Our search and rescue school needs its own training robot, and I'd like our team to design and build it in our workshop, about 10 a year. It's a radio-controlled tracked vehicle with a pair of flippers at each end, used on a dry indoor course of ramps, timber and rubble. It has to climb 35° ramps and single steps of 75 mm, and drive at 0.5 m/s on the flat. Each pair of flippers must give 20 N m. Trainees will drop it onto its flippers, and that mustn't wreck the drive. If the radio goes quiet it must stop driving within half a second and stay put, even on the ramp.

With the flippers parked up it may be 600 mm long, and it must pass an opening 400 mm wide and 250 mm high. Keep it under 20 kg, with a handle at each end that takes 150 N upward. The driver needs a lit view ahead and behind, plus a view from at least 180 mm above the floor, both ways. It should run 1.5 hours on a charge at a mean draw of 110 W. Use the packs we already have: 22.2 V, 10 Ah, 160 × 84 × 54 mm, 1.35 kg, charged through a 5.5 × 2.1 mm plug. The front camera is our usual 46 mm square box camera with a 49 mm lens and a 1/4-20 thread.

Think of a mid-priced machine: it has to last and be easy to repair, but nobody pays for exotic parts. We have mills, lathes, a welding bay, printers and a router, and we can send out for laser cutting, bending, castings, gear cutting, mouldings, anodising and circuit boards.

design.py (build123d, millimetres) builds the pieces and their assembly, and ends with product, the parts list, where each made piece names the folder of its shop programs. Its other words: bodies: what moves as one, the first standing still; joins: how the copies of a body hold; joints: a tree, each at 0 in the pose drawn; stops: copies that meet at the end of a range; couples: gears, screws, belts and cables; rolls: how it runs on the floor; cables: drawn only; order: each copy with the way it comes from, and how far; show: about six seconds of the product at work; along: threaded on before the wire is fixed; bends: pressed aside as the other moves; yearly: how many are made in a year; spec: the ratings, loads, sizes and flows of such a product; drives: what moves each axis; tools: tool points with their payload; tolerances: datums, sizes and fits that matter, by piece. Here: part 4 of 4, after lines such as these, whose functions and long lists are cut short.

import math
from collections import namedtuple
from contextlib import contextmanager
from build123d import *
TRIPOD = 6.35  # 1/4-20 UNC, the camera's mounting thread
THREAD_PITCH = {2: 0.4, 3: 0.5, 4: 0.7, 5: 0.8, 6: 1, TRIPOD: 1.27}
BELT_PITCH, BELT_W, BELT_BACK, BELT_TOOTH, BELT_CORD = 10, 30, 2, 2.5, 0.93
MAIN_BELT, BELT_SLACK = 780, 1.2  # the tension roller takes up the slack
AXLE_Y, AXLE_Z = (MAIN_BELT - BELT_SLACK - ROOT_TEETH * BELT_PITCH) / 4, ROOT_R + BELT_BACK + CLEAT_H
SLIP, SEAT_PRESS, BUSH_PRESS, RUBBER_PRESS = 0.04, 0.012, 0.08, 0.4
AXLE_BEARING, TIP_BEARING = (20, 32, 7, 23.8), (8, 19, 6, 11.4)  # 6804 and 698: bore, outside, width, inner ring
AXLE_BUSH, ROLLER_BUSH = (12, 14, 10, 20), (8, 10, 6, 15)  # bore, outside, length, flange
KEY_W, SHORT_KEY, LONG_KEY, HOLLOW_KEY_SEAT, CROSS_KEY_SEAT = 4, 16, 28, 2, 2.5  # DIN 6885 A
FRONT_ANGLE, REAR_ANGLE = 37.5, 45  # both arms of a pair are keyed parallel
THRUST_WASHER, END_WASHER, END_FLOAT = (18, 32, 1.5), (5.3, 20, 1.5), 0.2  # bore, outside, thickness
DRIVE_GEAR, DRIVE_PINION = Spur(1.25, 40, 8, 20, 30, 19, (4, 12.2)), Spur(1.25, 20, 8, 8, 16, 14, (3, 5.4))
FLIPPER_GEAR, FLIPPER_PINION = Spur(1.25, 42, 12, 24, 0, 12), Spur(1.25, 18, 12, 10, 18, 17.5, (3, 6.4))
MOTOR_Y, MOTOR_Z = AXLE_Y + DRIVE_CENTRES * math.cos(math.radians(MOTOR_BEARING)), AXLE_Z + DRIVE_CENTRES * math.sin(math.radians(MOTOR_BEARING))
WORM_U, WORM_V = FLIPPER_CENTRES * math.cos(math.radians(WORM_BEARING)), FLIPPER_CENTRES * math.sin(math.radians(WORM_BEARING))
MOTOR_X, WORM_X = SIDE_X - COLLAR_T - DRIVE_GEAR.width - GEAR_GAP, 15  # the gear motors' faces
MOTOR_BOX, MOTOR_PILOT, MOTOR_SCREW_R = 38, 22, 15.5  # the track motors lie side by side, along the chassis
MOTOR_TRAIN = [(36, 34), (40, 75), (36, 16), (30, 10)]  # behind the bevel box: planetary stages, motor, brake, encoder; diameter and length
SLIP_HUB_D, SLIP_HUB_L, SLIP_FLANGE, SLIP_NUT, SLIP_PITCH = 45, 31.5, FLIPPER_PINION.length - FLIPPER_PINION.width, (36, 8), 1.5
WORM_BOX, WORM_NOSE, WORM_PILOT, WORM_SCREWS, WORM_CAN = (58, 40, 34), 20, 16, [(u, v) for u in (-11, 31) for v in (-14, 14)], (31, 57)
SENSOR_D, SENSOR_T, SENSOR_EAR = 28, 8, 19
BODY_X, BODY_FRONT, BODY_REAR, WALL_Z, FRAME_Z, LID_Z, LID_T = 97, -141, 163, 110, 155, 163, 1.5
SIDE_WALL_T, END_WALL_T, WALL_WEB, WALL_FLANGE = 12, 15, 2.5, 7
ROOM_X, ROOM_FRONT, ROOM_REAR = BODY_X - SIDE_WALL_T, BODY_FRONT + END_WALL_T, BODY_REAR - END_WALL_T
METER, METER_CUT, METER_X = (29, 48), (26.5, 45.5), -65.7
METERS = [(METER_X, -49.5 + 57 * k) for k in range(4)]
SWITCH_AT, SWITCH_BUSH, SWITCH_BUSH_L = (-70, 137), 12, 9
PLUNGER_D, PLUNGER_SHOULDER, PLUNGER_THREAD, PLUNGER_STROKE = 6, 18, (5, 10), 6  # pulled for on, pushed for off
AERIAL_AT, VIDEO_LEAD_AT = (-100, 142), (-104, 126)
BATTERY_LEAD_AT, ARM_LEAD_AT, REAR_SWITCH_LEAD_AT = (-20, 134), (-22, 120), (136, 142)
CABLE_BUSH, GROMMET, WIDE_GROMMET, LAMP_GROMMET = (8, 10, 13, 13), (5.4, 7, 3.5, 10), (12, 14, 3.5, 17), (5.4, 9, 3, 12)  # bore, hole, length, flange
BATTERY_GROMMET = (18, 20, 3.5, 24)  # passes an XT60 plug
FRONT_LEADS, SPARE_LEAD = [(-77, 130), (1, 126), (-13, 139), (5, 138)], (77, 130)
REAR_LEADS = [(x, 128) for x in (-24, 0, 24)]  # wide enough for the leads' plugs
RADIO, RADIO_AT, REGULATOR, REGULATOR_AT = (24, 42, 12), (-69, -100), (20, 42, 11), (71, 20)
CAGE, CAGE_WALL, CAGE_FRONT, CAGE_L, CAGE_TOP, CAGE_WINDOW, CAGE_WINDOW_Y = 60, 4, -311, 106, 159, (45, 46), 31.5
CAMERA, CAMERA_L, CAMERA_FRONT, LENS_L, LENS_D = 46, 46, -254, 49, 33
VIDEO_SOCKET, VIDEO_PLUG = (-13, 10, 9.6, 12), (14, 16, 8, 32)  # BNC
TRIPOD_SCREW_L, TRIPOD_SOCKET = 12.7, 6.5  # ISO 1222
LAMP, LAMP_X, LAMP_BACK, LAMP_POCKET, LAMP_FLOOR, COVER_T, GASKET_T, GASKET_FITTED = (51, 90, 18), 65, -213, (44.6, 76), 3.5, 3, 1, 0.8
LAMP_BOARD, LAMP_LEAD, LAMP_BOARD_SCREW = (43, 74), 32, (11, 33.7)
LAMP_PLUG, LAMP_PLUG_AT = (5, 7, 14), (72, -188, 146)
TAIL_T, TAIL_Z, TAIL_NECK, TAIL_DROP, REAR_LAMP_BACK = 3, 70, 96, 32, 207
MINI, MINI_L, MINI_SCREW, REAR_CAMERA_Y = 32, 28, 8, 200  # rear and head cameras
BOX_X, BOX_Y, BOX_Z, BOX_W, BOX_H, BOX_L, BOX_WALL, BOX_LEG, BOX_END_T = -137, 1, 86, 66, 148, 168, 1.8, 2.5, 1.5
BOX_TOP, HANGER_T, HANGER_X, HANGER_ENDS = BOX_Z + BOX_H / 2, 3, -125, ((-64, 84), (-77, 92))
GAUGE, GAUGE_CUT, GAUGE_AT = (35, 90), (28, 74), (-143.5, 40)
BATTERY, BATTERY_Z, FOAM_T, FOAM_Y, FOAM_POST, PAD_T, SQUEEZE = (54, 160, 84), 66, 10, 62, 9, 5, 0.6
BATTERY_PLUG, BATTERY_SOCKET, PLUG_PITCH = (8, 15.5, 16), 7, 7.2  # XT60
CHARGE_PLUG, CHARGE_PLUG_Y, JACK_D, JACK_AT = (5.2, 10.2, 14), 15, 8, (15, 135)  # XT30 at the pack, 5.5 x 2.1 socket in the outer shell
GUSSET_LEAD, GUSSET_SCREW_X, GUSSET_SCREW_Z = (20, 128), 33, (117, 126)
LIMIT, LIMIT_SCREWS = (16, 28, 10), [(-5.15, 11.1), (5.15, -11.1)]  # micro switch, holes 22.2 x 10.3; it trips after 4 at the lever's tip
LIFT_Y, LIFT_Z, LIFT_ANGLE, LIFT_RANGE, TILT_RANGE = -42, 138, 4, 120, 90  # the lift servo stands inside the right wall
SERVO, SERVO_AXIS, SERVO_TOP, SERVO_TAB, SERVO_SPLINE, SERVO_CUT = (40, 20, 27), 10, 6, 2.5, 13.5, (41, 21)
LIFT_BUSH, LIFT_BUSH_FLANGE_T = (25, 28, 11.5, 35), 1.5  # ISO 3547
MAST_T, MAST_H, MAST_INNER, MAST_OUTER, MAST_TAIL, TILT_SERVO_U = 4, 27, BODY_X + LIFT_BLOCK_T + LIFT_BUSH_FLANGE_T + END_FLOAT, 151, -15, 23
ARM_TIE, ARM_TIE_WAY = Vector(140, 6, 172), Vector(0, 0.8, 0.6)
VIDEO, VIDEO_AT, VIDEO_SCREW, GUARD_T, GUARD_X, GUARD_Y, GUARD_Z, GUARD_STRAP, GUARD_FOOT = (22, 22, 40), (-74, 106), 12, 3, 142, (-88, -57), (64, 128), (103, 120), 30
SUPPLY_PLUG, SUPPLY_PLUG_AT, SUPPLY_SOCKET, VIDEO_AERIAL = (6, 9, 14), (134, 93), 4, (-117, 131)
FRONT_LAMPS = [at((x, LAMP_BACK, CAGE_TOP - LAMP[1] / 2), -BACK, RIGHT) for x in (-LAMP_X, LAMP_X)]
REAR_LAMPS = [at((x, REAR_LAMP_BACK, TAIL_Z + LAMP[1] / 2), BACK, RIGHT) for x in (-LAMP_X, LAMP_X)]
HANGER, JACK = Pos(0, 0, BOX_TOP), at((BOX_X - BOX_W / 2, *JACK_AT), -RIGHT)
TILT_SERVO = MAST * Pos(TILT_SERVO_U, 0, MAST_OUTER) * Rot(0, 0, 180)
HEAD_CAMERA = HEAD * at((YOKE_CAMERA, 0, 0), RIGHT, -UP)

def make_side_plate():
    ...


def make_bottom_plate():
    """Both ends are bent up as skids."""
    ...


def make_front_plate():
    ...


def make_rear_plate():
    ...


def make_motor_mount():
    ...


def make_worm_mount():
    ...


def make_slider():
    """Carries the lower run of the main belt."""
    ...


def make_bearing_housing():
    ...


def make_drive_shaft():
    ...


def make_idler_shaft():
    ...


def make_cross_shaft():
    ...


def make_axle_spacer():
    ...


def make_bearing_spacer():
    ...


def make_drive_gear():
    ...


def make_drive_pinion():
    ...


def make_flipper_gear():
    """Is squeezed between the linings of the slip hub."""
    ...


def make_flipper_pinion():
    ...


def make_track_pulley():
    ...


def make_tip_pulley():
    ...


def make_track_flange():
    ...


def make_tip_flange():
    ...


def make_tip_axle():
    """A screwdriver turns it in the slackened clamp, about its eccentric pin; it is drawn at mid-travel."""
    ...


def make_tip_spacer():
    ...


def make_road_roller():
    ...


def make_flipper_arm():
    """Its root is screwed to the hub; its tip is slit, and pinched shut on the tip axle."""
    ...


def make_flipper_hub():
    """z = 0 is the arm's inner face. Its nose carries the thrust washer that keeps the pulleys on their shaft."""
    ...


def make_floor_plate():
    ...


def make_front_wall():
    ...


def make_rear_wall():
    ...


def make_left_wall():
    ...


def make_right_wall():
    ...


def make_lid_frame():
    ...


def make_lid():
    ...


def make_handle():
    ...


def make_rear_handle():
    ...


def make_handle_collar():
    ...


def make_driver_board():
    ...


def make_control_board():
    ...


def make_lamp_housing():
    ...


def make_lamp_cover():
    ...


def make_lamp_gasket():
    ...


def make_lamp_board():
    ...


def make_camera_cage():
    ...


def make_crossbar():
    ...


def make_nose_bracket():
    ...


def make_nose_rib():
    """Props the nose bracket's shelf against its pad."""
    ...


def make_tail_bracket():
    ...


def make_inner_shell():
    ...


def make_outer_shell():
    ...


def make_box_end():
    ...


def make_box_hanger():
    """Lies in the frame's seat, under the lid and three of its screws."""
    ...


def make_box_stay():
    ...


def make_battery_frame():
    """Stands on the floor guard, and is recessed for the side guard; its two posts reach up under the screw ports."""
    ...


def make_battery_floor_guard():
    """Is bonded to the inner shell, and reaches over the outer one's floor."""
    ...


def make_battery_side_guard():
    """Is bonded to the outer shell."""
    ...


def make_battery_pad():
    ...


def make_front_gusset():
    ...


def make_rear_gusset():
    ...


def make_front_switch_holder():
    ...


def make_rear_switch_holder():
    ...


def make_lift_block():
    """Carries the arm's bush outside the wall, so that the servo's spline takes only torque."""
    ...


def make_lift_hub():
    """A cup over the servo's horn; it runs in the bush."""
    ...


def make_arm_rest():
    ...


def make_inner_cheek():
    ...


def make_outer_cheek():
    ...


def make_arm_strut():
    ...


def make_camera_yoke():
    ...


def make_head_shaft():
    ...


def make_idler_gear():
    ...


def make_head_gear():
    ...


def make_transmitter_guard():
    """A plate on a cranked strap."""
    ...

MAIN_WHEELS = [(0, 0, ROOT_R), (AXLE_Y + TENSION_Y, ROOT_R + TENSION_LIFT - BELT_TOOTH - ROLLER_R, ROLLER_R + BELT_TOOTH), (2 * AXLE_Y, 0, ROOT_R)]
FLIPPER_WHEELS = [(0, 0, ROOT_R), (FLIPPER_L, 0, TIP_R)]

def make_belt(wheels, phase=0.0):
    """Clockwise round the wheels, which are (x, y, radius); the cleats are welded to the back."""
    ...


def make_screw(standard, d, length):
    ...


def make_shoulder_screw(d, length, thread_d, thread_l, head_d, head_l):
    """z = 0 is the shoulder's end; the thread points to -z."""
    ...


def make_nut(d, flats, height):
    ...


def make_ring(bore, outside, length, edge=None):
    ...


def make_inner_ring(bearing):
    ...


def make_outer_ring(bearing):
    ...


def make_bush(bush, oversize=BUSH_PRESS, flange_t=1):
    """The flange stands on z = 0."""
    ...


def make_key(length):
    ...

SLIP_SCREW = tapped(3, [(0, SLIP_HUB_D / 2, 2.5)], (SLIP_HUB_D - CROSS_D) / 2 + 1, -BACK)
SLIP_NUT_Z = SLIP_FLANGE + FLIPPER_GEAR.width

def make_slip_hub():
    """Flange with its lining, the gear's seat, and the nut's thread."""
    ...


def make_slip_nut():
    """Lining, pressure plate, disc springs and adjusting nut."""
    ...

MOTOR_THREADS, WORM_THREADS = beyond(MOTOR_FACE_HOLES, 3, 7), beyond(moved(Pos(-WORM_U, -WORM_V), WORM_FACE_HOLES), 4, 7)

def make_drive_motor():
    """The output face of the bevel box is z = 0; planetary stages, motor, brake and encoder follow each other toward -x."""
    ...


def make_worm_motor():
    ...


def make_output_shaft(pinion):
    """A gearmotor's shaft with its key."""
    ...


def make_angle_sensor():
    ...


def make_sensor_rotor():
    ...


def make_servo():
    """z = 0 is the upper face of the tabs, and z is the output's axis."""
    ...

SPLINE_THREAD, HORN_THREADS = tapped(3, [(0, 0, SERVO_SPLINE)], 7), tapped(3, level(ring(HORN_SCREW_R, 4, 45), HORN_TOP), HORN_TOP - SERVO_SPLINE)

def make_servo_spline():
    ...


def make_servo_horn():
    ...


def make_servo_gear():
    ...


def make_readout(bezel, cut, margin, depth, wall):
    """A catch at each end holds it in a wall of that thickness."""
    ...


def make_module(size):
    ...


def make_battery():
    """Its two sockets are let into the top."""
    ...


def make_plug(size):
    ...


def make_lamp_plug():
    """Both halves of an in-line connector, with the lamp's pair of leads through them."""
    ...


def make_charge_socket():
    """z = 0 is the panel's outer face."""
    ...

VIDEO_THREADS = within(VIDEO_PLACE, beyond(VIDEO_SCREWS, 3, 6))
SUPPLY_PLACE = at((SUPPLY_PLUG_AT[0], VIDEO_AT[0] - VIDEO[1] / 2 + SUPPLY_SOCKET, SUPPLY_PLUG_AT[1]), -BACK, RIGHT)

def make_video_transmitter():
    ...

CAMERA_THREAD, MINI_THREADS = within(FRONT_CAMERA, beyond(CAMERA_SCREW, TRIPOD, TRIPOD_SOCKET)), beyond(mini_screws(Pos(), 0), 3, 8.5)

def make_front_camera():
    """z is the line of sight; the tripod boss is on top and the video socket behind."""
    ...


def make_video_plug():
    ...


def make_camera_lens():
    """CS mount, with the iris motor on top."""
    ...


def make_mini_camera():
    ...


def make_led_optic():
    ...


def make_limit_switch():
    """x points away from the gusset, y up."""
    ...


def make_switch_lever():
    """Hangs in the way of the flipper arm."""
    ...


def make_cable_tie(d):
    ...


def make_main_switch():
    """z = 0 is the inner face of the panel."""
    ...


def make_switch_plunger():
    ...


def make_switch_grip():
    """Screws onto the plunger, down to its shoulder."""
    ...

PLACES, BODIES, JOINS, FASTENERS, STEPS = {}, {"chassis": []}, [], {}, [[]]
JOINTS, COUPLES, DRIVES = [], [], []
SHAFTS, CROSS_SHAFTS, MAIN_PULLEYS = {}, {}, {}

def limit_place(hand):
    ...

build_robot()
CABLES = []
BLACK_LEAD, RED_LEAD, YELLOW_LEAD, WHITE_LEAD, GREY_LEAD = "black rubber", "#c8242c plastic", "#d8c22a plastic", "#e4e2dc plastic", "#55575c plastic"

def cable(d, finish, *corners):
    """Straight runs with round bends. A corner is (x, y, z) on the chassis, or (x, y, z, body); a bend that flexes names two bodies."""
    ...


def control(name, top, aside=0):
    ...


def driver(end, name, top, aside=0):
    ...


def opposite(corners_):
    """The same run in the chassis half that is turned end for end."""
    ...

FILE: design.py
def supply_cables():
    (y, z), top, switch = BATTERY_LEAD_AT, BATTERY_Z + BATTERY[2] / 2, BODY_X - WALL_WEB - 24
    plug = top - BATTERY_SOCKET + BATTERY_PLUG[2]
    cable(3.5, RED_LEAD, (BOX_X, y - PLUG_PITCH / 2, plug), (BOX_X, y - 2, z), (-60, y - 2, z), (-30, -30, 152), (35, SWITCH_AT[0] - 4, SWITCH_AT[1]), (switch, SWITCH_AT[0] - 4, SWITCH_AT[1]))
    cable(3.5, RED_LEAD, *control("battery", 156, -PLUG_PITCH / 2), (58, 0, 156), (36, -40, 156), (36, SWITCH_AT[0] + 4, SWITCH_AT[1] + 4), (switch, SWITCH_AT[0] + 4, SWITCH_AT[1]))
    cable(3.5, BLACK_LEAD, *control("battery", 142, PLUG_PITCH / 2), (20, 22, 142), (-50, y + 2, z), (BOX_X, y + 2, z), (BOX_X, y + PLUG_PITCH / 2, plug))
    for aside, finish in ((-1.5, RED_LEAD), (1.5, BLACK_LEAD)):
        x, level_z = GAUGE_AT[0] + aside, z + 4 + 0.6 * aside
        cable(1.6, finish, *control("gauge", 145 + aside, aside), (-20, 30, 145 + aside), (-55, y + 4, level_z), (-118, y + 4, level_z), (-124, GAUGE_AT[1], level_z), (x, GAUGE_AT[1], level_z), (x, GAUGE_AT[1], BOX_TOP - 11))
        cable(2, finish, (JACK.position.X + 13, JACK_AT[0] + aside, JACK_AT[1]), (BOX_X, CHARGE_PLUG_Y + aside, JACK_AT[1]), (BOX_X, CHARGE_PLUG_Y + aside, top - BATTERY_SOCKET + CHARGE_PLUG[2]))
    for aside, finish in ((-1.8, RED_LEAD), (1.8, BLACK_LEAD)):
        cable(3, finish, *control("front rail", 147, aside), (-40 + aside, -70 + aside, 147), *driver("front", "supply", 147, aside)[::-1])
        cable(3, finish, *control("rear rail", 150, aside), *driver("rear", "supply", 150, aside)[::-1])
    cable(3, GREY_LEAD, *control("servo supply", 141), (REGULATOR_AT[0] + 6, 90, 141), (REGULATOR_AT[0] + 6, 32, 141), (REGULATOR_AT[0] + 6, 32, WALL_Z + REGULATOR[2]))
    for k, (x, y) in enumerate(METERS):
        cable(1.6, GREY_LEAD, *control("meters", 143 + 1.8 * k, 2.5 * k - 4), (10, 112 + 2 * k, 143 + 1.8 * k), (-36, y + 8 - 2 * k, 155), (x + METER_CUT[0] / 2 - 0.25, y + 8 - 2 * k, 155))


def drive_cables():
    """The right half's leads drop between the driver boards, the left half's in front of the control board."""
    gap, window, axis, tail = -53.5, 42, MOTOR_X - MOTOR_BOX / 2, MOTOR_Y - MOTOR_BOX / 2 - sum(length for _, length in MOTOR_TRAIN)
    to_tail = lambda x, y, top, z: [(x, y, top), (x, y, z), (x, tail, z)]
    can_x, can_y, can_z = WORM_X - WORM_BOX[2] / 2 + WORM_CAN[0] / 2, WORM_U - AXLE_Y + WORM_BOX[0] - WORM_NOSE + WORM_CAN[1] - 9, AXLE_Z + WORM_V + 4
    for side, finish in ((-1, RED_LEAD), (1, BLACK_LEAD)):
        to_can = lambda y: [(33 + 1.5 * side, y, 138), (33 + 1.5 * side, y, can_z), (33 + 1.5 * side, can_y + 2 * side, can_z), (can_x, can_y + 2 * side, can_z)]
        cable(2.6, finish, *driver("rear", "track", 142, 2 * side), *to_tail(axis + 4 * side, gap, 142, MOTOR_Z - 5))
        cable(2.6, finish, *driver("front", "track", 148, -2 * side), *opposite(to_tail(axis + 4 * side, -window, 148, MOTOR_Z - 5)))
        cable(2.2, finish, *driver("front", "flipper", 138, 1.5 * side), *to_can(gap))
        cable(2.2, finish, *driver("rear", "flipper", 138, -1.5 * side), *opposite(to_can(-window)))
    cable(3.5, GREY_LEAD, *control("right encoder", 154), *to_tail(axis, gap, 154, MOTOR_Z + 8))
    cable(3.5, GREY_LEAD, *control("left encoder", 149), *opposite(to_tail(axis, -window, 149, MOTOR_Z + 8)))
    x = WORM_X - SENSOR_T / 2
    to_sensor = lambda y, top: [(x, y, top), (x, y, 95), (x, -AXLE_Y - 14, 95), (x, -AXLE_Y - 24, 60), (x, -AXLE_Y - 10, AXLE_Z + 9.8)]
    cable(2, GREY_LEAD, *control("front angle", 151), *to_sensor(gap, 151))
    cable(2, GREY_LEAD, *control("rear angle", 155), *opposite(to_sensor(-window, 155)))
    cable(3.5, GREY_LEAD, *control("front driver", 157), (14, -30, 157), *driver("front", "signal", 157)[::-1])
    cable(3.5, GREY_LEAD, *control("rear driver", 152), (30, 20, 152), *driver("rear", "signal", 152)[::-1])
    cable(2.5, GREY_LEAD, *control("radio", 138), (-56, 60, 138), (-58, 0, 126), (RADIO_AT[0], -50, WALL_Z + 6), (RADIO_AT[0], RADIO_AT[1] + RADIO[1] / 2, WALL_Z + 6))
    y, z = AERIAL_AT
    cable(2.5, BLACK_LEAD, (RADIO_AT[0], y, WALL_Z + RADIO[2]), (RADIO_AT[0], y, z), (-BODY_X - 6, y, z), (-113, y, 154))
    cable(1, WHITE_LEAD, (-113, y, 154), (-124, y, 162), (-139, y, 164))


def switch_cables():
    (x, z), hole, (y, rear_z) = FRONT_LEADS[0], -BODY_X - GUSSET_LEAD[0], REAR_SWITCH_LEAD_AT
    for side, u in ((1, -4), (-1, 3)):
        front, rear = (tuple((limit_place(hand) * Pos(u, LIMIT[1] / 2 + 5)).position) for hand in (1, -1))
        dz = 1.3 * side
        cable(2.2, BLACK_LEAD, *control("front limit", 141 + dz, dz), (-48, -85, 141 + dz), (x, -118, z + dz), (x, -153, z + dz), (hole, -153, GUSSET_LEAD[1] + dz), (hole, -120, GUSSET_LEAD[1] + dz),
              (front[0] - 2.2 + 2.2 * side, -120, GUSSET_LEAD[1] + dz), (front[0] - 2.2 + 2.2 * side, front[1] + 1.6 + 1.6 * side, front[2]))
        cable(2.2, BLACK_LEAD, *control("rear limit", 141 + dz, dz), (-80, y + dz, rear_z), (-112, y + dz, rear_z), (rear[0] + 16, rear[1], rear[2]), (rear[0] + 3.2, rear[1], rear[2]))


def lamp_cables():
    (left, right), hole = (tuple((lamp * Pos(0, LAMP_LEAD, LAMP_FLOOR)).position) for lamp in FRONT_LAMPS), FRONT_LEADS[3]
    for dz, finishes in ((1.1, (RED_LEAD, YELLOW_LEAD)), (-1.1, (BLACK_LEAD, BLACK_LEAD))):
        inside = lambda dx: [*control("front lamps", 158 + dz, dz), (-16 + dx, -105, 158 + dz), (hole[0] + dx, -122, hole[1] + dz), (hole[0] + dx, -156, hole[1] + dz)]
        (near, y, z), far = LAMP_PLUG_AT, LAMP_PLUG_AT[0] + LAMP_PLUG[2]
        by_plug = lambda side, lead: [(side * (near - 10), y, z + dz), (side * (far + 7), y, z + dz), (side * (far + 5), y - 13, z + dz), (lead[0], y - 13, lead[2] + dz), (*lead[:2], lead[2] + dz)]
        cable(2, finishes[0], *inside(-1.1), (-10, -166, 124 + dz), (-40, -184, 141 + dz), *by_plug(-1, left))
        cable(2, finishes[1], *inside(1.1), (17, -168, 130 + dz), (30, -192, 142 + dz), (50, -180, 143 + dz), *by_plug(1, right))
    for lamp, (x, z), aside in zip(REAR_LAMPS, REAR_LEADS[::2], (-1.5, 1.5)):
        u, v, w = (lamp * Pos(0, LAMP_LEAD, LAMP_FLOOR)).position
        cable(2.5, BLACK_LEAD, *control("rear lamps", 147, aside), (x - 32 * (x < 0), 130, 147), (x, 144, z + 2), (x, 160, z), (x, 182, z), (0.6 * u, 184, 96), (u, 190, w), (u, v, w))


def camera_cables():
    (y, z), face, rear = VIDEO_LEAD_AT, VIDEO_AT[0] - VIDEO[1] / 2, REAR_LEADS[1]
    plug, back = (VIDEO_SOCKET[0], CAMERA_FRONT + CAMERA_L + 2 + VIDEO_PLUG[3], CAGE_TOP - CAGE / 2 + VIDEO_SOCKET[1]), CAMERA_FRONT + CAMERA_L
    cable(4.5, BLACK_LEAD, plug, (plug[0], -104, plug[2]), (42, y - 3, plug[2]), (66, y - 2, z + 2.5), (114, y - 2, z + 2.5), (126, y - 10, 112), (124, y - 6, 90), (124, face, 90))
    cable(2.5, BLACK_LEAD, (8, back, 120), (8, -186, 120), (FRONT_LEADS[1][0], -160, FRONT_LEADS[1][1]), (FRONT_LEADS[1][0], -124, FRONT_LEADS[1][1]), (48, -124, z - 2), (70, y - 2.5, z - 2.5), (121, y - 2.5, z - 2.5), (121, y - 6, 106), (120, y - 4, 95), (120, face, 95))
    cable(2.5, RED_LEAD, *control("video", 158), (50, 60, 158), (44, -80, 158), (55, y + 3, z + 2.5), (112, y + 3, z + 2.5), (SUPPLY_PLUG_AT[0], y - 2, 135), (SUPPLY_PLUG_AT[0], y - 2, SUPPLY_PLUG_AT[1]),
          tuple((SUPPLY_PLACE * Pos(0, 0, SUPPLY_PLUG[2])).position))
    foot = BODY_X + 4
    cable(1.4, BLACK_LEAD, (GUARD_X - GUARD_T - VIDEO[0], face + 4, 122), (foot, face + 4, 122), (foot, -92, 138), (foot, VIDEO_AERIAL[0], 138), (foot, *VIDEO_AERIAL))
    cable(2.5, "stainless steel", (foot, *VIDEO_AERIAL), (foot + 20, *VIDEO_AERIAL))
    cable(3, BLACK_LEAD, (0, REAR_CAMERA_Y, TAIL_Z + MINI / 2), (0, 180, TAIL_Z + MINI / 2), (0, 180, rear[1]), (0, 152, rear[1]), (4, 142, 160), (42, 20, 160), (40, -85, 160), (55, y + 2.5, z - 2), (124, y + 2.5, z - 2), (132, y - 8, 116), (129, y - 6, 102), (129, face, 102))
    cable(2.5, BLACK_LEAD, (-15, -268, 137), (-21, -268, 146), (-10, -274, 155.5), (12, -274, 155.5), (23, -268, 143), (20, -260, 138), (20, CAMERA_FRONT, 138))


def arm_cables():
    (y, z), arm, head, clear_x = ARM_LEAD_AT, "arm lift", "head tilt", MAST_INNER + MAST_T + 2.3
    camera, servo = HEAD_CAMERA.position, (TILT_SERVO * Pos(-SERVO_AXIS, 0, -SERVO[2] + 5)).position
    cable(2.5, RED_LEAD, *control("lift servo", 146), (34, 20, 146), (40, LIFT_Y + 22, LIFT_Z), (ROOM_X - SERVO[2], LIFT_Y + 22, LIFT_Z))
    past_axis = lambda x: [(x, LIFT_Y - 4, z), (x, LIFT_Y - 4, LIFT_Z + 5, "chassis", arm), (x, LIFT_Y + 26, LIFT_Z + 16, arm)]
    tied = lambda dx, dz, reach: [(*(ARM_TIE + (dx, -0.6 * dz, 0.8 * dz) + ARM_TIE_WAY * u), arm) for u in (-9, reach)]
    cable(2.5, RED_LEAD, *control("tilt servo", 144), (24, 30, 144), (52, y + 2.2, z + 0.8), (clear_x, y + 2.2, z + 0.8), *past_axis(clear_x), *tied(2, -1, 18),
          (124, 17, 181, arm), (126, -6, 170, arm), (servo.X + 10, servo.Y - 8, 166, arm), (servo.X + 10, servo.Y - 8, servo.Z + 9.6, arm))
    cable(3.5, BLACK_LEAD, (135, VIDEO_AT[0] - VIDEO[1] / 2, 106), (135, -103, 106), (127, VIDEO_LEAD_AT[0], VIDEO_LEAD_AT[1]), (56, VIDEO_LEAD_AT[0], VIDEO_LEAD_AT[1]), (42, -60, 132), (48, y - 1.2, z), (clear_x + 4, y - 1.2, z), *past_axis(clear_x + 4),
          *tied(-1.5, 0.8, 26), (120, 25, 174, arm), (94, 4, 174, arm), (99, 44, 172, arm), (camera.X, camera.Y - 13, 168, head), (camera.X, camera.Y, camera.Z + 11, head))


for loom in (supply_cables, drive_cables, switch_cables, lamp_cables, camera_cables, arm_cables):
    loom()


def copies(piece, shape):
    return [place * shape for place in PLACES[piece]]


def made(material, finish, *names):
    return {name: {"folder": name.lower().replace(" ", "_"), "material": material, "finish": finish} for name in names}


def bought(name, finish, material, grams, **more):
    return {"bought": name, "finish": finish, "material": material, "grams": grams, **more}


def thread(male, d, pitch, start, end):
    return {"male": male, "d": d, "pitch": pitch, "from": [round(v, 3) for v in start], "to": [round(v, 3) for v in end]}


def threads(holes):
    return [thread(False, h.tap, THREAD_PITCH[h.tap], h.at, h.at + h.along * h.thread) for h in holes]


def knob_thread(male, z):
    d, length = PLUNGER_THREAD
    return thread(male, d, THREAD_PITCH[d], (0, 0, z), (0, 0, z + length))


def slip_thread(male, end, length):
    return thread(male, FLIPPER_GEAR.bore, SLIP_PITCH, (0, 0, end - length), (0, 0, end))


ALLOY, SHEET = "aluminium 6061-T6", "aluminium 5052-H32"
BLUE, LID_BLUE, NAVY, BLACK, GREY, BRIGHT, CREAM = "#2560b8 anodised", "#2c4c92 anodised", "#141d4a anodised", "#1e1c1c anodised", "#a9a9a7 anodised", "aluminium", "#dedbb8 plastic"
TRACK_MOTOR = "brushed DC gear motor 24 V 80 W 5200 rpm, right-angle planetary 15:1, 1.8 N m, with spring-applied brake 0.2 N m, encoder and suppression capacitors"
WORM_MOTOR = "self-locking worm gear motor 24 V 30 W 7000 rpm, 500:1, 9 N m, with suppression capacitors"
SLIP_HUB = "friction torque limiter 45 mm, 12 bore with keyway, 7 to 40 N m"
ANGLE_SENSOR = "hollow-shaft potentiometer 12 mm bore with spring clip, 5 k, 340 degrees"
LIMIT_SWITCH, MAIN_SWITCH = "micro switch 28 x 16 with lever, 5 A", "push-pull switch 24 V 30 A, M12 bush"
LIFT_MOTOR, TILT_MOTOR = "standard servo 6 V 2.5 N m, steel gears, ball bearings, potentiometer", "standard servo 6 V 1.1 N m, metal gears, potentiometer"

if __name__ == "__main__":
    assembly = Compound(children=[
        *copies("Side plate", make_side_plate()),  # Side plate
        *copies("Front plate", make_front_plate()),  # Front plate
        *copies("Rear plate", make_rear_plate()),  # Rear plate
        *copies("Bearing housing", make_bearing_housing()),  # Bearing housing
        *copies("Track pulley", make_track_pulley()),  # Track pulley
        *copies("Tip pulley", make_tip_pulley()),  # Tip pulley
        *copies("Track flange", make_track_flange()),  # Track flange
        *copies("Tip flange", make_tip_flange()),  # Tip flange
        *copies("Road roller", make_road_roller()),  # Road roller
        *copies("Flipper arm", make_flipper_arm()),  # Flipper arm
        *copies("Flipper hub", make_flipper_hub()),  # Flipper hub
        *copies("Bottom plate", make_bottom_plate()),  # Bottom plate
        *copies("Floor plate", make_floor_plate()),  # Floor plate
        *copies("Lid", make_lid()),  # Lid
        *copies("Front wall", make_front_wall()),  # Front wall
        *copies("Rear wall", make_rear_wall()),  # Rear wall
        *copies("Left wall", make_left_wall()),  # Left wall
        *copies("Right wall", make_right_wall()),  # Right wall
        *copies("Lid frame", make_lid_frame()),  # Lid frame
        *copies("Motor mount", make_motor_mount()),  # Motor mount
        *copies("Worm mount", make_worm_mount()),  # Worm mount
        *copies("Camera cage", make_camera_cage()),  # Camera cage
        *copies("Crossbar", make_crossbar()),  # Crossbar
        *copies("Lamp housing", make_lamp_housing()),  # Lamp housing
        *copies("Box stay", make_box_stay()),  # Box stay
        *copies("Inner cheek", make_inner_cheek()),  # Inner cheek
        *copies("Outer cheek", make_outer_cheek()),  # Outer cheek
        *copies("Arm strut", make_arm_strut()),  # Arm strut
        *copies("Camera yoke", make_camera_yoke()),  # Camera yoke
        *copies("Lift block", make_lift_block()),  # Lift block
        *copies("Lift hub", make_lift_hub()),  # Lift hub
        *copies("Arm rest", make_arm_rest()),  # Arm rest
        *copies("Nose bracket", make_nose_bracket()),  # Nose bracket
        *copies("Nose rib", make_nose_rib()),  # Nose rib
        *copies("Tail bracket", make_tail_bracket()),  # Tail bracket
        *copies("Box hanger", make_box_hanger()),  # Box hanger
        *copies("Front gusset", make_front_gusset()),  # Front gusset
        *copies("Rear gusset", make_rear_gusset()),  # Rear gusset
        *copies("Front switch holder", make_front_switch_holder()),  # Front switch holder
        *copies("Rear switch holder", make_rear_switch_holder()),  # Rear switch holder
        *copies("Transmitter guard", make_transmitter_guard()),  # Transmitter guard
        *copies("Inner shell", make_inner_shell()),  # Inner shell
        *copies("Outer shell", make_outer_shell()),  # Outer shell
        *copies("Box end", make_box_end()),  # Box end
        *copies("Battery floor guard", make_battery_floor_guard()),  # Battery floor guard
        *copies("Battery side guard", make_battery_side_guard()),  # Battery side guard
        *copies("Drive shaft", make_drive_shaft()),  # Drive shaft
        *copies("Idler shaft", make_idler_shaft()),  # Idler shaft
        *copies("Axle spacer", make_axle_spacer()),  # Axle spacer
        *copies("Bearing spacer", make_bearing_spacer()),  # Bearing spacer
        *copies("Tip spacer", make_tip_spacer()),  # Tip spacer
        *copies("Tip axle", make_tip_axle()),  # Tip axle
        *copies("Cross shaft", make_cross_shaft()),  # Cross shaft
        *copies("Drive gear", make_drive_gear()),  # Drive gear
        *copies("Drive pinion", make_drive_pinion()),  # Drive pinion
        *copies("Flipper gear", make_flipper_gear()),  # Flipper gear
        *copies("Flipper pinion", make_flipper_pinion()),  # Flipper pinion
        *copies("Head shaft", make_head_shaft()),  # Head shaft
        *copies("Head gear", make_head_gear()),  # Head gear
        *copies("Handle", make_handle()),  # Handle
        *copies("Rear handle", make_rear_handle()),  # Rear handle
        *copies("Handle collar", make_handle_collar()),  # Handle collar
        *copies("Idler gear", make_idler_gear()),  # Idler gear
        *copies("Slider", make_slider()),  # Slider
        *copies("Lamp cover", make_lamp_cover()),  # Lamp cover
        *copies("Lamp gasket", make_lamp_gasket()),  # Lamp gasket
        *copies("Battery frame", make_battery_frame()),  # Battery frame
        *copies("Battery pad", make_battery_pad()),  # Battery pad
        *copies("Driver board", make_driver_board()),  # Driver board
        *copies("Control board", make_control_board()),  # Control board
        *copies("Lamp board", make_lamp_board()),  # Lamp board
        *copies("Main belt", make_belt(MAIN_WHEELS, BELT_SLACK / 4 / BELT_PITCH)),  # Main belt
        *copies("Front flipper belt", make_belt(FLIPPER_WHEELS, 0.5)),  # Front flipper belt
        *copies("Rear flipper belt", make_belt(FLIPPER_WHEELS)),  # Rear flipper belt

        *copies("Track motor", make_drive_motor()),  # Track motor
        *copies("Track motor shaft", make_output_shaft(DRIVE_PINION)),  # Track motor shaft
        *copies("Flipper motor", make_worm_motor()),  # Flipper motor
        *copies("Flipper motor shaft", make_output_shaft(FLIPPER_PINION)),  # Flipper motor shaft
        *copies("Slip hub", make_slip_hub()),  # Slip hub
        *copies("Slip nut", make_slip_nut()),  # Slip nut
        *copies("Angle sensor", make_angle_sensor()),  # Angle sensor
        *copies("Angle sensor rotor", make_sensor_rotor()),  # Angle sensor rotor
        *copies("Lift servo", make_servo()),  # Lift servo
        *copies("Lift servo spline", make_servo_spline()),  # Lift servo spline
        *copies("Tilt servo", make_servo()),  # Tilt servo
        *copies("Tilt servo spline", make_servo_spline()),  # Tilt servo spline
        *copies("Servo horn", make_servo_horn()),  # Servo horn
        *copies("Servo gear", make_servo_gear()),  # Servo gear
        *copies("Axle bearing outer ring", make_outer_ring(AXLE_BEARING)),  # Axle bearing outer ring
        *copies("Axle bearing inner ring", make_inner_ring(AXLE_BEARING)),  # Axle bearing inner ring
        *copies("Tip bearing outer ring", make_outer_ring(TIP_BEARING)),  # Tip bearing outer ring
        *copies("Tip bearing inner ring", make_inner_ring(TIP_BEARING)),  # Tip bearing inner ring
        *copies("Axle bush", make_bush(AXLE_BUSH)),  # Axle bush
        *copies("Roller bush", make_bush(ROLLER_BUSH)),  # Roller bush
        *copies("Lift bush", make_bush(LIFT_BUSH, flange_t=LIFT_BUSH_FLANGE_T)),  # Lift bush
        *copies("Thrust washer", make_ring(*THRUST_WASHER)),  # Thrust washer
        *copies("Short key", make_key(SHORT_KEY)),  # Short key
        *copies("Long key", make_key(LONG_KEY)),  # Long key
        *copies("Dowel pin", make_ring(0, 3, 10, 0.3)),  # Dowel pin
        *copies("Roller screw", make_shoulder_screw(8, 30, 6, 11, 13, 5.5)),  # Roller screw
        *copies("Idler screw", make_shoulder_screw(5, 10, 4, 4, 9, 3)),  # Idler screw
        *copies("Tripod screw", make_screw("ISO7045", TRIPOD, TRIPOD_SCREW_L)),  # Tripod screw
        *copies("Washer M5", make_ring(5.3, 10, 1)),  # Washer M5
        *copies("Washer M6", make_ring(6.4, 12, 1.6)),  # Washer M6
        *copies("End washer", make_ring(*END_WASHER)),  # End washer
        *copies("Nut M6", make_nut(6, 10, 5.2)),  # Nut M6
        *copies("Lock nut M3", make_nut(3, 5.5, 4)),  # Lock nut M3
        *copies("Standoff", make_ring(3, 4.2, 8)),  # Standoff
        *copies("Battery", make_battery()),  # Battery
        *copies("Battery plug", make_plug(BATTERY_PLUG)),  # Battery plug
        *copies("Charge plug", make_plug(CHARGE_PLUG)),  # Charge plug
        *copies("Charge socket", make_charge_socket()),  # Charge socket
        *copies("Socket nut", make_nut(JACK_D, 10, 2)),  # Socket nut
        *copies("Battery gauge", make_readout(GAUGE, GAUGE_CUT, (4, 8), 11, BOX_LEG)),  # Battery gauge
        *copies("Panel meter", make_readout(METER, METER_CUT, (5.5, 8), 20, LID_T)),  # Panel meter
        *copies("Radio modem", make_module(RADIO)),  # Radio modem
        *copies("Servo regulator", make_module(REGULATOR)),  # Servo regulator
        *copies("Video transmitter", make_video_transmitter()),  # Video transmitter
        *copies("Supply plug", make_plug(SUPPLY_PLUG)),  # Supply plug
        *copies("Lamp plug", make_lamp_plug()),  # Lamp plug
        *copies("Front camera", make_front_camera()),  # Front camera
        *copies("Camera lens", make_camera_lens()),  # Camera lens
        *copies("Video plug", make_video_plug()),  # Video plug
        *copies("Mini camera", make_mini_camera()),  # Mini camera
        *copies("LED optic", make_led_optic()),  # LED optic
        *copies("Limit switch", make_limit_switch()),  # Limit switch
        *copies("Limit switch lever", make_switch_lever()),  # Limit switch lever
        *copies("Cable bush", make_bush(CABLE_BUSH, RUBBER_PRESS)),  # Cable bush
        *copies("Grommet", make_bush(GROMMET, RUBBER_PRESS)),  # Grommet
        *copies("Wide grommet", make_bush(WIDE_GROMMET, RUBBER_PRESS)),  # Wide grommet
        *copies("Battery grommet", make_bush(BATTERY_GROMMET, RUBBER_PRESS)),  # Battery grommet
        *copies("Lamp grommet", make_bush(LAMP_GROMMET, RUBBER_PRESS)),  # Lamp grommet
        *copies("Arm loom tie", make_cable_tie(8.5)),  # Arm loom tie
        *copies("Video loom tie", make_cable_tie(13)),  # Video loom tie
        *copies("Main switch", make_main_switch()),  # Main switch
        *copies("Main switch plunger", make_switch_plunger()),  # Main switch plunger
        *copies("Switch nut", make_nut(SWITCH_BUSH, 14, 2.5)),  # Switch nut
        *copies("Switch grip", make_switch_grip()),  # Switch grip
        *copies("Button screw M4x10", make_screw("ISO7380", 4, 10)),  # Button screw M4x10
        *copies("Button screw M4x12", make_screw("ISO7380", 4, 12)),  # Button screw M4x12
        *copies("Button screw M4x16", make_screw("ISO7380", 4, 16)),  # Button screw M4x16
        *copies("Button screw M4x8", make_screw("ISO7380", 4, 8)),  # Button screw M4x8
        *copies("Button screw M5x10", make_screw("ISO7380", 5, 10)),  # Button screw M5x10
        *copies("Cap screw M3x10", make_screw("ISO4762", 3, 10)),  # Cap screw M3x10
        *copies("Cap screw M3x6", make_screw("ISO4762", 3, 6)),  # Cap screw M3x6
        *copies("Cap screw M4x20", make_screw("ISO4762", 4, 20)),  # Cap screw M4x20
        *copies("Cap screw M5x12", make_screw("ISO4762", 5, 12)),  # Cap screw M5x12
        *copies("Countersunk screw M3x10", make_screw("ISO10642", 3, 10)),  # Countersunk screw M3x10
        *copies("Countersunk screw M3x16", make_screw("ISO10642", 3, 16)),  # Countersunk screw M3x16
        *copies("Countersunk screw M3x20", make_screw("ISO10642", 3, 20)),  # Countersunk screw M3x20
        *copies("Countersunk screw M4x10", make_screw("ISO10642", 4, 10)),  # Countersunk screw M4x10
        *copies("Countersunk screw M4x16", make_screw("ISO10642", 4, 16)),  # Countersunk screw M4x16
        *copies("Countersunk screw M4x8", make_screw("ISO10642", 4, 8)),  # Countersunk screw M4x8
        *copies("Pan screw M2x8", make_screw("ISO7045", 2, 8)),  # Pan screw M2x8
        *copies("Pan screw M3x10", make_screw("ISO7045", 3, 10)),  # Pan screw M3x10
        *copies("Pan screw M3x14", make_screw("ISO7045", 3, 14)),  # Pan screw M3x14
        *copies("Pan screw M3x16", make_screw("ISO7045", 3, 16)),  # Pan screw M3x16
        *copies("Pan screw M3x5", make_screw("ISO7045", 3, 5)),  # Pan screw M3x5
        *copies("Pan screw M3x6", make_screw("ISO7045", 3, 6)),  # Pan screw M3x6
        *copies("Pan screw M3x8", make_screw("ISO7045", 3, 8)),  # Pan screw M3x8
        *copies("Set screw M3x16", make_screw("ISO4026", 3, 16)),  # Set screw M3x16
        *copies("Set screw M3x4", make_screw("ISO4026", 3, 4)),  # Set screw M3x4
    ])

product = {
    "name": "Tracked rescue robot with four flippers",
    "yearly": 10,
    "pieces": {
        **made(ALLOY, BLUE, "Side plate", "Front plate", "Rear plate", "Bearing housing", "Track pulley", "Tip pulley", "Track flange", "Tip flange", "Road roller", "Flipper arm"),
        **made(SHEET, BLUE, "Bottom plate"),
        **made(SHEET, NAVY, "Floor plate"),
        **made(SHEET, LID_BLUE, "Lid"),
        **made(ALLOY, NAVY, "Front wall", "Rear wall", "Left wall", "Right wall"),
        **made(ALLOY, BLACK, "Lid frame"),
        **made(ALLOY, BRIGHT, "Motor mount", "Worm mount", "Camera cage", "Crossbar", "Lamp housing", "Box stay", "Inner cheek", "Outer cheek", "Arm strut", "Camera yoke",
               "Lift block", "Lift hub", "Arm rest", "Nose rib"),
        **made(SHEET, BRIGHT, "Nose bracket", "Tail bracket", "Box hanger", "Front gusset", "Rear gusset", "Front switch holder", "Rear switch holder", "Transmitter guard"),
        **made("aluminium 6063-T6", GREY, "Inner shell", "Outer shell"),
        **made("stainless steel 304", "stainless steel", "Box end", "Battery floor guard", "Battery side guard"),
        **made("steel C45", "blackened steel", "Drive shaft", "Idler shaft", "Axle spacer", "Bearing spacer", "Tip spacer", "Tip axle", "Flipper hub"),
        **made("alloy steel 42CrMo4", "blackened steel", "Cross shaft", "Drive gear", "Drive pinion", "Flipper gear", "Flipper pinion"),  # bought quenched and tempered (+QT, 30 HRC) and cut in that state
        **made("stainless steel 303", "stainless steel", "Head shaft", "Head gear"),
        **made("stainless steel 304", "chrome", "Handle", "Rear handle"),  # polished, not plated
        **made("stainless steel 303", "chrome", "Handle collar"),  # polished, not plated
        **made("brass C360", "nickel", "Idler gear"),
        **made("acetal (POM)", "black plastic", "Slider"),
        **made("acrylic", "clear", "Lamp cover"),
        **made("rubber EPDM", "black rubber", "Lamp gasket"),
        **made("foam", "black rubber", "Battery frame", "Battery pad"),
        **made("FR4", "green plastic", "Driver board", "Control board"),
        **made("FR4", "white plastic", "Lamp board"),
        "Main belt": bought("timing belt T10-780, 30 wide, polyurethane with steel cords and welded soft cleats of 65 Shore A", CREAM, "TPU", 160),
        "Front flipper belt": bought("timing belt T10-520, 30 wide, polyurethane with steel cords and welded soft cleats of 65 Shore A, front", CREAM, "TPU", 107),
        "Rear flipper belt": bought("timing belt T10-520, 30 wide, polyurethane with steel cords and welded soft cleats of 65 Shore A, rear", CREAM, "TPU", 107),
        "Track motor": bought(TRACK_MOTOR, "#3a3c40 paint", "steel", 850, threads=threads(MOTOR_THREADS)),
        "Track motor shaft": bought(TRACK_MOTOR, "stainless steel", "steel", 20),
        "Flipper motor": bought(WORM_MOTOR, "zinc steel", "steel", 370, threads=threads(WORM_THREADS)),
        "Flipper motor shaft": bought(WORM_MOTOR, "stainless steel", "steel", 35),
        "Slip hub": bought(SLIP_HUB, "zinc steel", "steel", 115, threads=[*threads(SLIP_SCREW), slip_thread(True, SLIP_HUB_L, SLIP_NUT[1] + 2)]),
        "Slip nut": bought(SLIP_HUB, "zinc steel", "steel", 75, threads=[slip_thread(False, SLIP_HUB_L - SLIP_NUT_Z, SLIP_NUT[1])]),
        "Angle sensor": bought(ANGLE_SENSOR, "black plastic", "PBT-GF30", 8),
        "Angle sensor rotor": bought(ANGLE_SENSOR, "white plastic", "PBT-GF30", 2),
        "Lift servo": bought(LIFT_MOTOR, "black plastic", "PA6-GF30", 62),
        "Lift servo spline": bought(LIFT_MOTOR, "stainless steel", "steel", 4, threads=threads(SPLINE_THREAD)),
        "Tilt servo": bought(TILT_MOTOR, "black plastic", "PA6-GF30", 52),
        "Tilt servo spline": bought(TILT_MOTOR, "stainless steel", "steel", 4, threads=threads(SPLINE_THREAD)),
        "Servo horn": bought("round servo horn 20 mm, 25-tooth spline, 4 x M3 on 14", BRIGHT, "aluminium", 4, threads=threads(HORN_THREADS)),
        "Servo gear": bought("servo gear, module 1, 25 teeth, 25-tooth spline", "stainless steel", "steel", 15),
        "Axle bearing outer ring": {"bought": "BEARING 6804"},
        "Axle bearing inner ring": {"bought": "BEARING 6804"},
        "Tip bearing outer ring": {"bought": "BEARING 698"},
        "Tip bearing inner ring": {"bought": "BEARING 698"},
        "Axle bush": bought("flanged polymer plain bearing 12 x 14 x 10", "black plastic", "PA6-GF30", 1),
        "Roller bush": bought("flanged polymer plain bearing 8 x 10 x 6", "black plastic", "PA6-GF30", 0.4),
        "Lift bush": bought("flanged polymer plain bearing 25 x 28 x 11.5", "black plastic", "PA6-GF30", 2.5),
        "Thrust washer": bought("polymer thrust washer 18 x 32 x 1.5", "black plastic", "PA6-GF30", 1.2),
        "Short key": bought("parallel key DIN 6885 A 4x4x16", "stainless steel", "steel", 1.9),
        "Long key": bought("parallel key DIN 6885 A 4x4x28", "stainless steel", "steel", 3.4),
        "Dowel pin": {"bought": "ISO2338 3x10"},
        "Roller screw": bought("shoulder screw ISO 7379 8x30 M6, thread lock", "blackened steel", "steel", 18, threads=[thread(True, 6, 1, (0, 0, 0), (0, 0, -11))]),
        "Idler screw": bought("precision shoulder screw 5x10 M4, thread lock", "stainless steel", "stainless steel", 3, threads=[thread(True, 4, 0.7, (0, 0, 0), (0, 0, -4))]),
        "Tripod screw": bought("pan head screw 1/4-20 UNC x 1/2", "stainless steel", "stainless steel", 5, threads=[thread(True, TRIPOD, THREAD_PITCH[TRIPOD], (0, 0, 0), (0, 0, -TRIPOD_SCREW_L))]),
        "Washer M5": {"bought": "ISO7089 M5"},
        "Washer M6": {"bought": "ISO7089 M6"},
        "End washer": bought("mudguard washer 5.3 x 20 x 1.5", "stainless steel", "stainless steel", 3.5),
        "Nut M6": {"bought": "ISO4032 M6"},
        "Lock nut M3": {"bought": "ISO10511 M3"},
        "Standoff": {"bought": "STANDOFF M3x8"},
        "Battery": bought("lithium battery 6S 22.2 V 10 Ah with protection and balancing board and thermistor, XT60 socket, XT30 charging socket fused at 5 A", "blue plastic", "lithium cells", 1350),
        "Battery plug": bought("XT60 plug 30 A", YELLOW_LEAD, "PA6", 3.5),
        "Charge plug": bought("XT30 plug 15 A", YELLOW_LEAD, "PA6", 1.2),
        "Charge socket": bought("insulated DC panel socket 5.5 x 2.1, 30 V 5 A, M8 bush", "black plastic", "PBT-GF30", 3, threads=[thread(True, JACK_D, 0.75, (0, 0, 0), (0, 0, -8))]),
        "Socket nut": bought("panel nut M8x0.75", "chrome", "brass", 0.7, threads=[thread(False, JACK_D, 0.75, (0, 0, 0), (0, 0, 2))]),
        "Battery gauge": bought("LCD battery gauge for 6 lithium cells, with plug-in lead, 24 V 0.1 W", "#4a4648 plastic", "ABS", 28),
        "Panel meter": bought("panel voltmeter 48 x 29, 30 V 0.2 W", "#3b332c plastic", "ABS", 17),
        "Radio modem": bought("2.4 GHz data radio 5 V 0.5 W with external wire antenna", "zinc steel", "FR4", 14),
        "Servo regulator": bought("step-down converter 24 V to 6 V 3 A", "black plastic", "FR4", 18),
        "Video transmitter": bought("2.4 GHz video transmitter with 3-camera switch and antenna, 12 V 2 W", "black plastic", "ABS", 30, threads=threads(VIDEO_THREADS)),
        "Supply plug": bought("four-pin plug 12 V 3 A", "black plastic", "PA6", 1),
        "Lamp plug": bought("two-pin in-line connector 30 V 3 A", WHITE_LEAD, "PA6", 0.6),
        "Front camera": bought("box camera 12 V 1.5 W, CS mount, 1/4-20 socket", "#55585e paint", "aluminium", 110, threads=[*threads(CAMERA_THREAD), thread(False, 25.4, 0.794, (0, 0, 0), (0, 0, -5))]),
        "Camera lens": bought("CCTV lens 4 mm F1.2, auto iris, CS mount", "black plastic", "aluminium", 45, threads=[thread(True, 25.4, 0.794, (0, 0, 0), (0, 0, -4))]),
        "Video plug": bought("BNC crimp plug 75 ohm", "chrome", "brass", 10),
        "Mini camera": bought("mini box camera with lens, 12 V 1 W", BRIGHT, "aluminium", 38, threads=threads(MINI_THREADS)),
        "LED optic": bought("20 mm LED lens in holder, 30 degrees", "#dcdcd8 plastic", "acrylic", 2.5),
        "Limit switch": bought(LIMIT_SWITCH, "black plastic", "PBT-GF30", 7),
        "Limit switch lever": bought(LIMIT_SWITCH, "stainless steel", "stainless spring steel 301", 0.5, flexible=True),
        "Cable bush": bought("push-in rubber cable bush 8 x 10 x 13", BLACK_LEAD, "rubber EPDM", 0.5),
        "Grommet": bought("push-in rubber grommet for a 7 hole", BLACK_LEAD, "rubber EPDM", 0.1),
        "Wide grommet": bought("push-in rubber grommet for a 14 hole", BLACK_LEAD, "rubber EPDM", 0.3),
        "Battery grommet": bought("push-in rubber grommet for a 20 hole", BLACK_LEAD, "rubber EPDM", 0.5),
        "Lamp grommet": bought("push-in rubber grommet for a 9 hole", BLACK_LEAD, "rubber EPDM", 0.2),
        "Arm loom tie": bought("cable tie 100 x 2.5", YELLOW_LEAD, "PA6", 0.2),
        "Video loom tie": bought("cable tie 140 x 2.5", YELLOW_LEAD, "PA6", 0.3),
        "Main switch": bought(MAIN_SWITCH, "black plastic", "PA6-GF30", 21, threads=[thread(True, SWITCH_BUSH, 0.75, (0, 0, 0), (0, 0, SWITCH_BUSH_L))]),
        "Main switch plunger": bought(MAIN_SWITCH, "nickel", "brass", 7, threads=[knob_thread(True, PLUNGER_SHOULDER)]),
        "Switch nut": bought("panel nut M12x0.75", "chrome", "brass", 1.5, threads=[thread(False, SWITCH_BUSH, 0.75, (0, 0, 0), (0, 0, 2.5))]),
        "Switch grip": bought("screw-on switch knob M5, red", "#d42a35 plastic", "PVC", 5, threads=[knob_thread(False, PLUNGER_SHOULDER - SWITCH_BUSH_L)]),
        **{name: {"bought": f"{standard} M{d}x{length}", "finish": "blackened steel" if standard in ("ISO4762", "ISO4026") or name == "Countersunk screw M4x8" else "stainless steel"} for name, (standard, d, length) in FASTENERS.items()},
    },
    "bodies": BODIES,
    "joins": JOINS,
    "joints": JOINTS,
    "stops": [{"joint": "arm lift", "at": 0, "between": ["Inner cheek-1", "Arm rest-1"]}],
    "couples": COUPLES,
    "bends": [["Limit switch lever-1", "Flipper arm-2"], ["Limit switch lever-2", "Flipper arm-4"]],
    "drives": DRIVES,
    "tools": [{"on": "Mini camera-1", "at": [round(v, 1) for v in (HEAD_CAMERA * Pos(0, 0, MINI_L + 10)).position], "payload_kg": 0.1}],  # an allowance for a further sensor; the robot carries only its cameras
    "rolls": {"along": [0, -1, 0], "wheels": [[body, pulley] for body, pulley in MAIN_PULLEYS.items()]},
    "cables": CABLES,
    "order": STEPS[0],
    "show": [
        {"light": True, "seconds": 0.3},
        {"move": {"roll": 250, "arm lift": 90}, "seconds": 1.6},
        {"move": {"head tilt": 85, "front flippers": -FRONT_ANGLE, "rear flippers": -REAR_ANGLE}, "seconds": 1.5},
        {"move": {"roll": 500, "head tilt": 40}, "seconds": 1.2},
        {"move": {"front flippers": 3, "rear flippers": 3, "arm lift": 0, "head tilt": 0}, "seconds": 1.5},
    ],
    # The dowel holes are reamed through both pieces in a trial assembly; each program here reams its own to size
    "tolerances": {"together": [["Side plate", piece] for piece in ("Bottom plate", "Motor mount", "Worm mount")]},
    "spec": {
        "grams": 15000, "size": [None, 600, None], "volts": 22.2, "watts": 110, "run_hours": 1.5,  # mean draw and run time are estimates
        "loads": [{"on": grip, "newtons": 150, "way": [0, 0, 1]} for grip in ("Handle-1", "Rear handle-1")] + [{"joint": f"{end} flippers", "newton_metres": 20} for end in ("front", "rear")],
    },
}
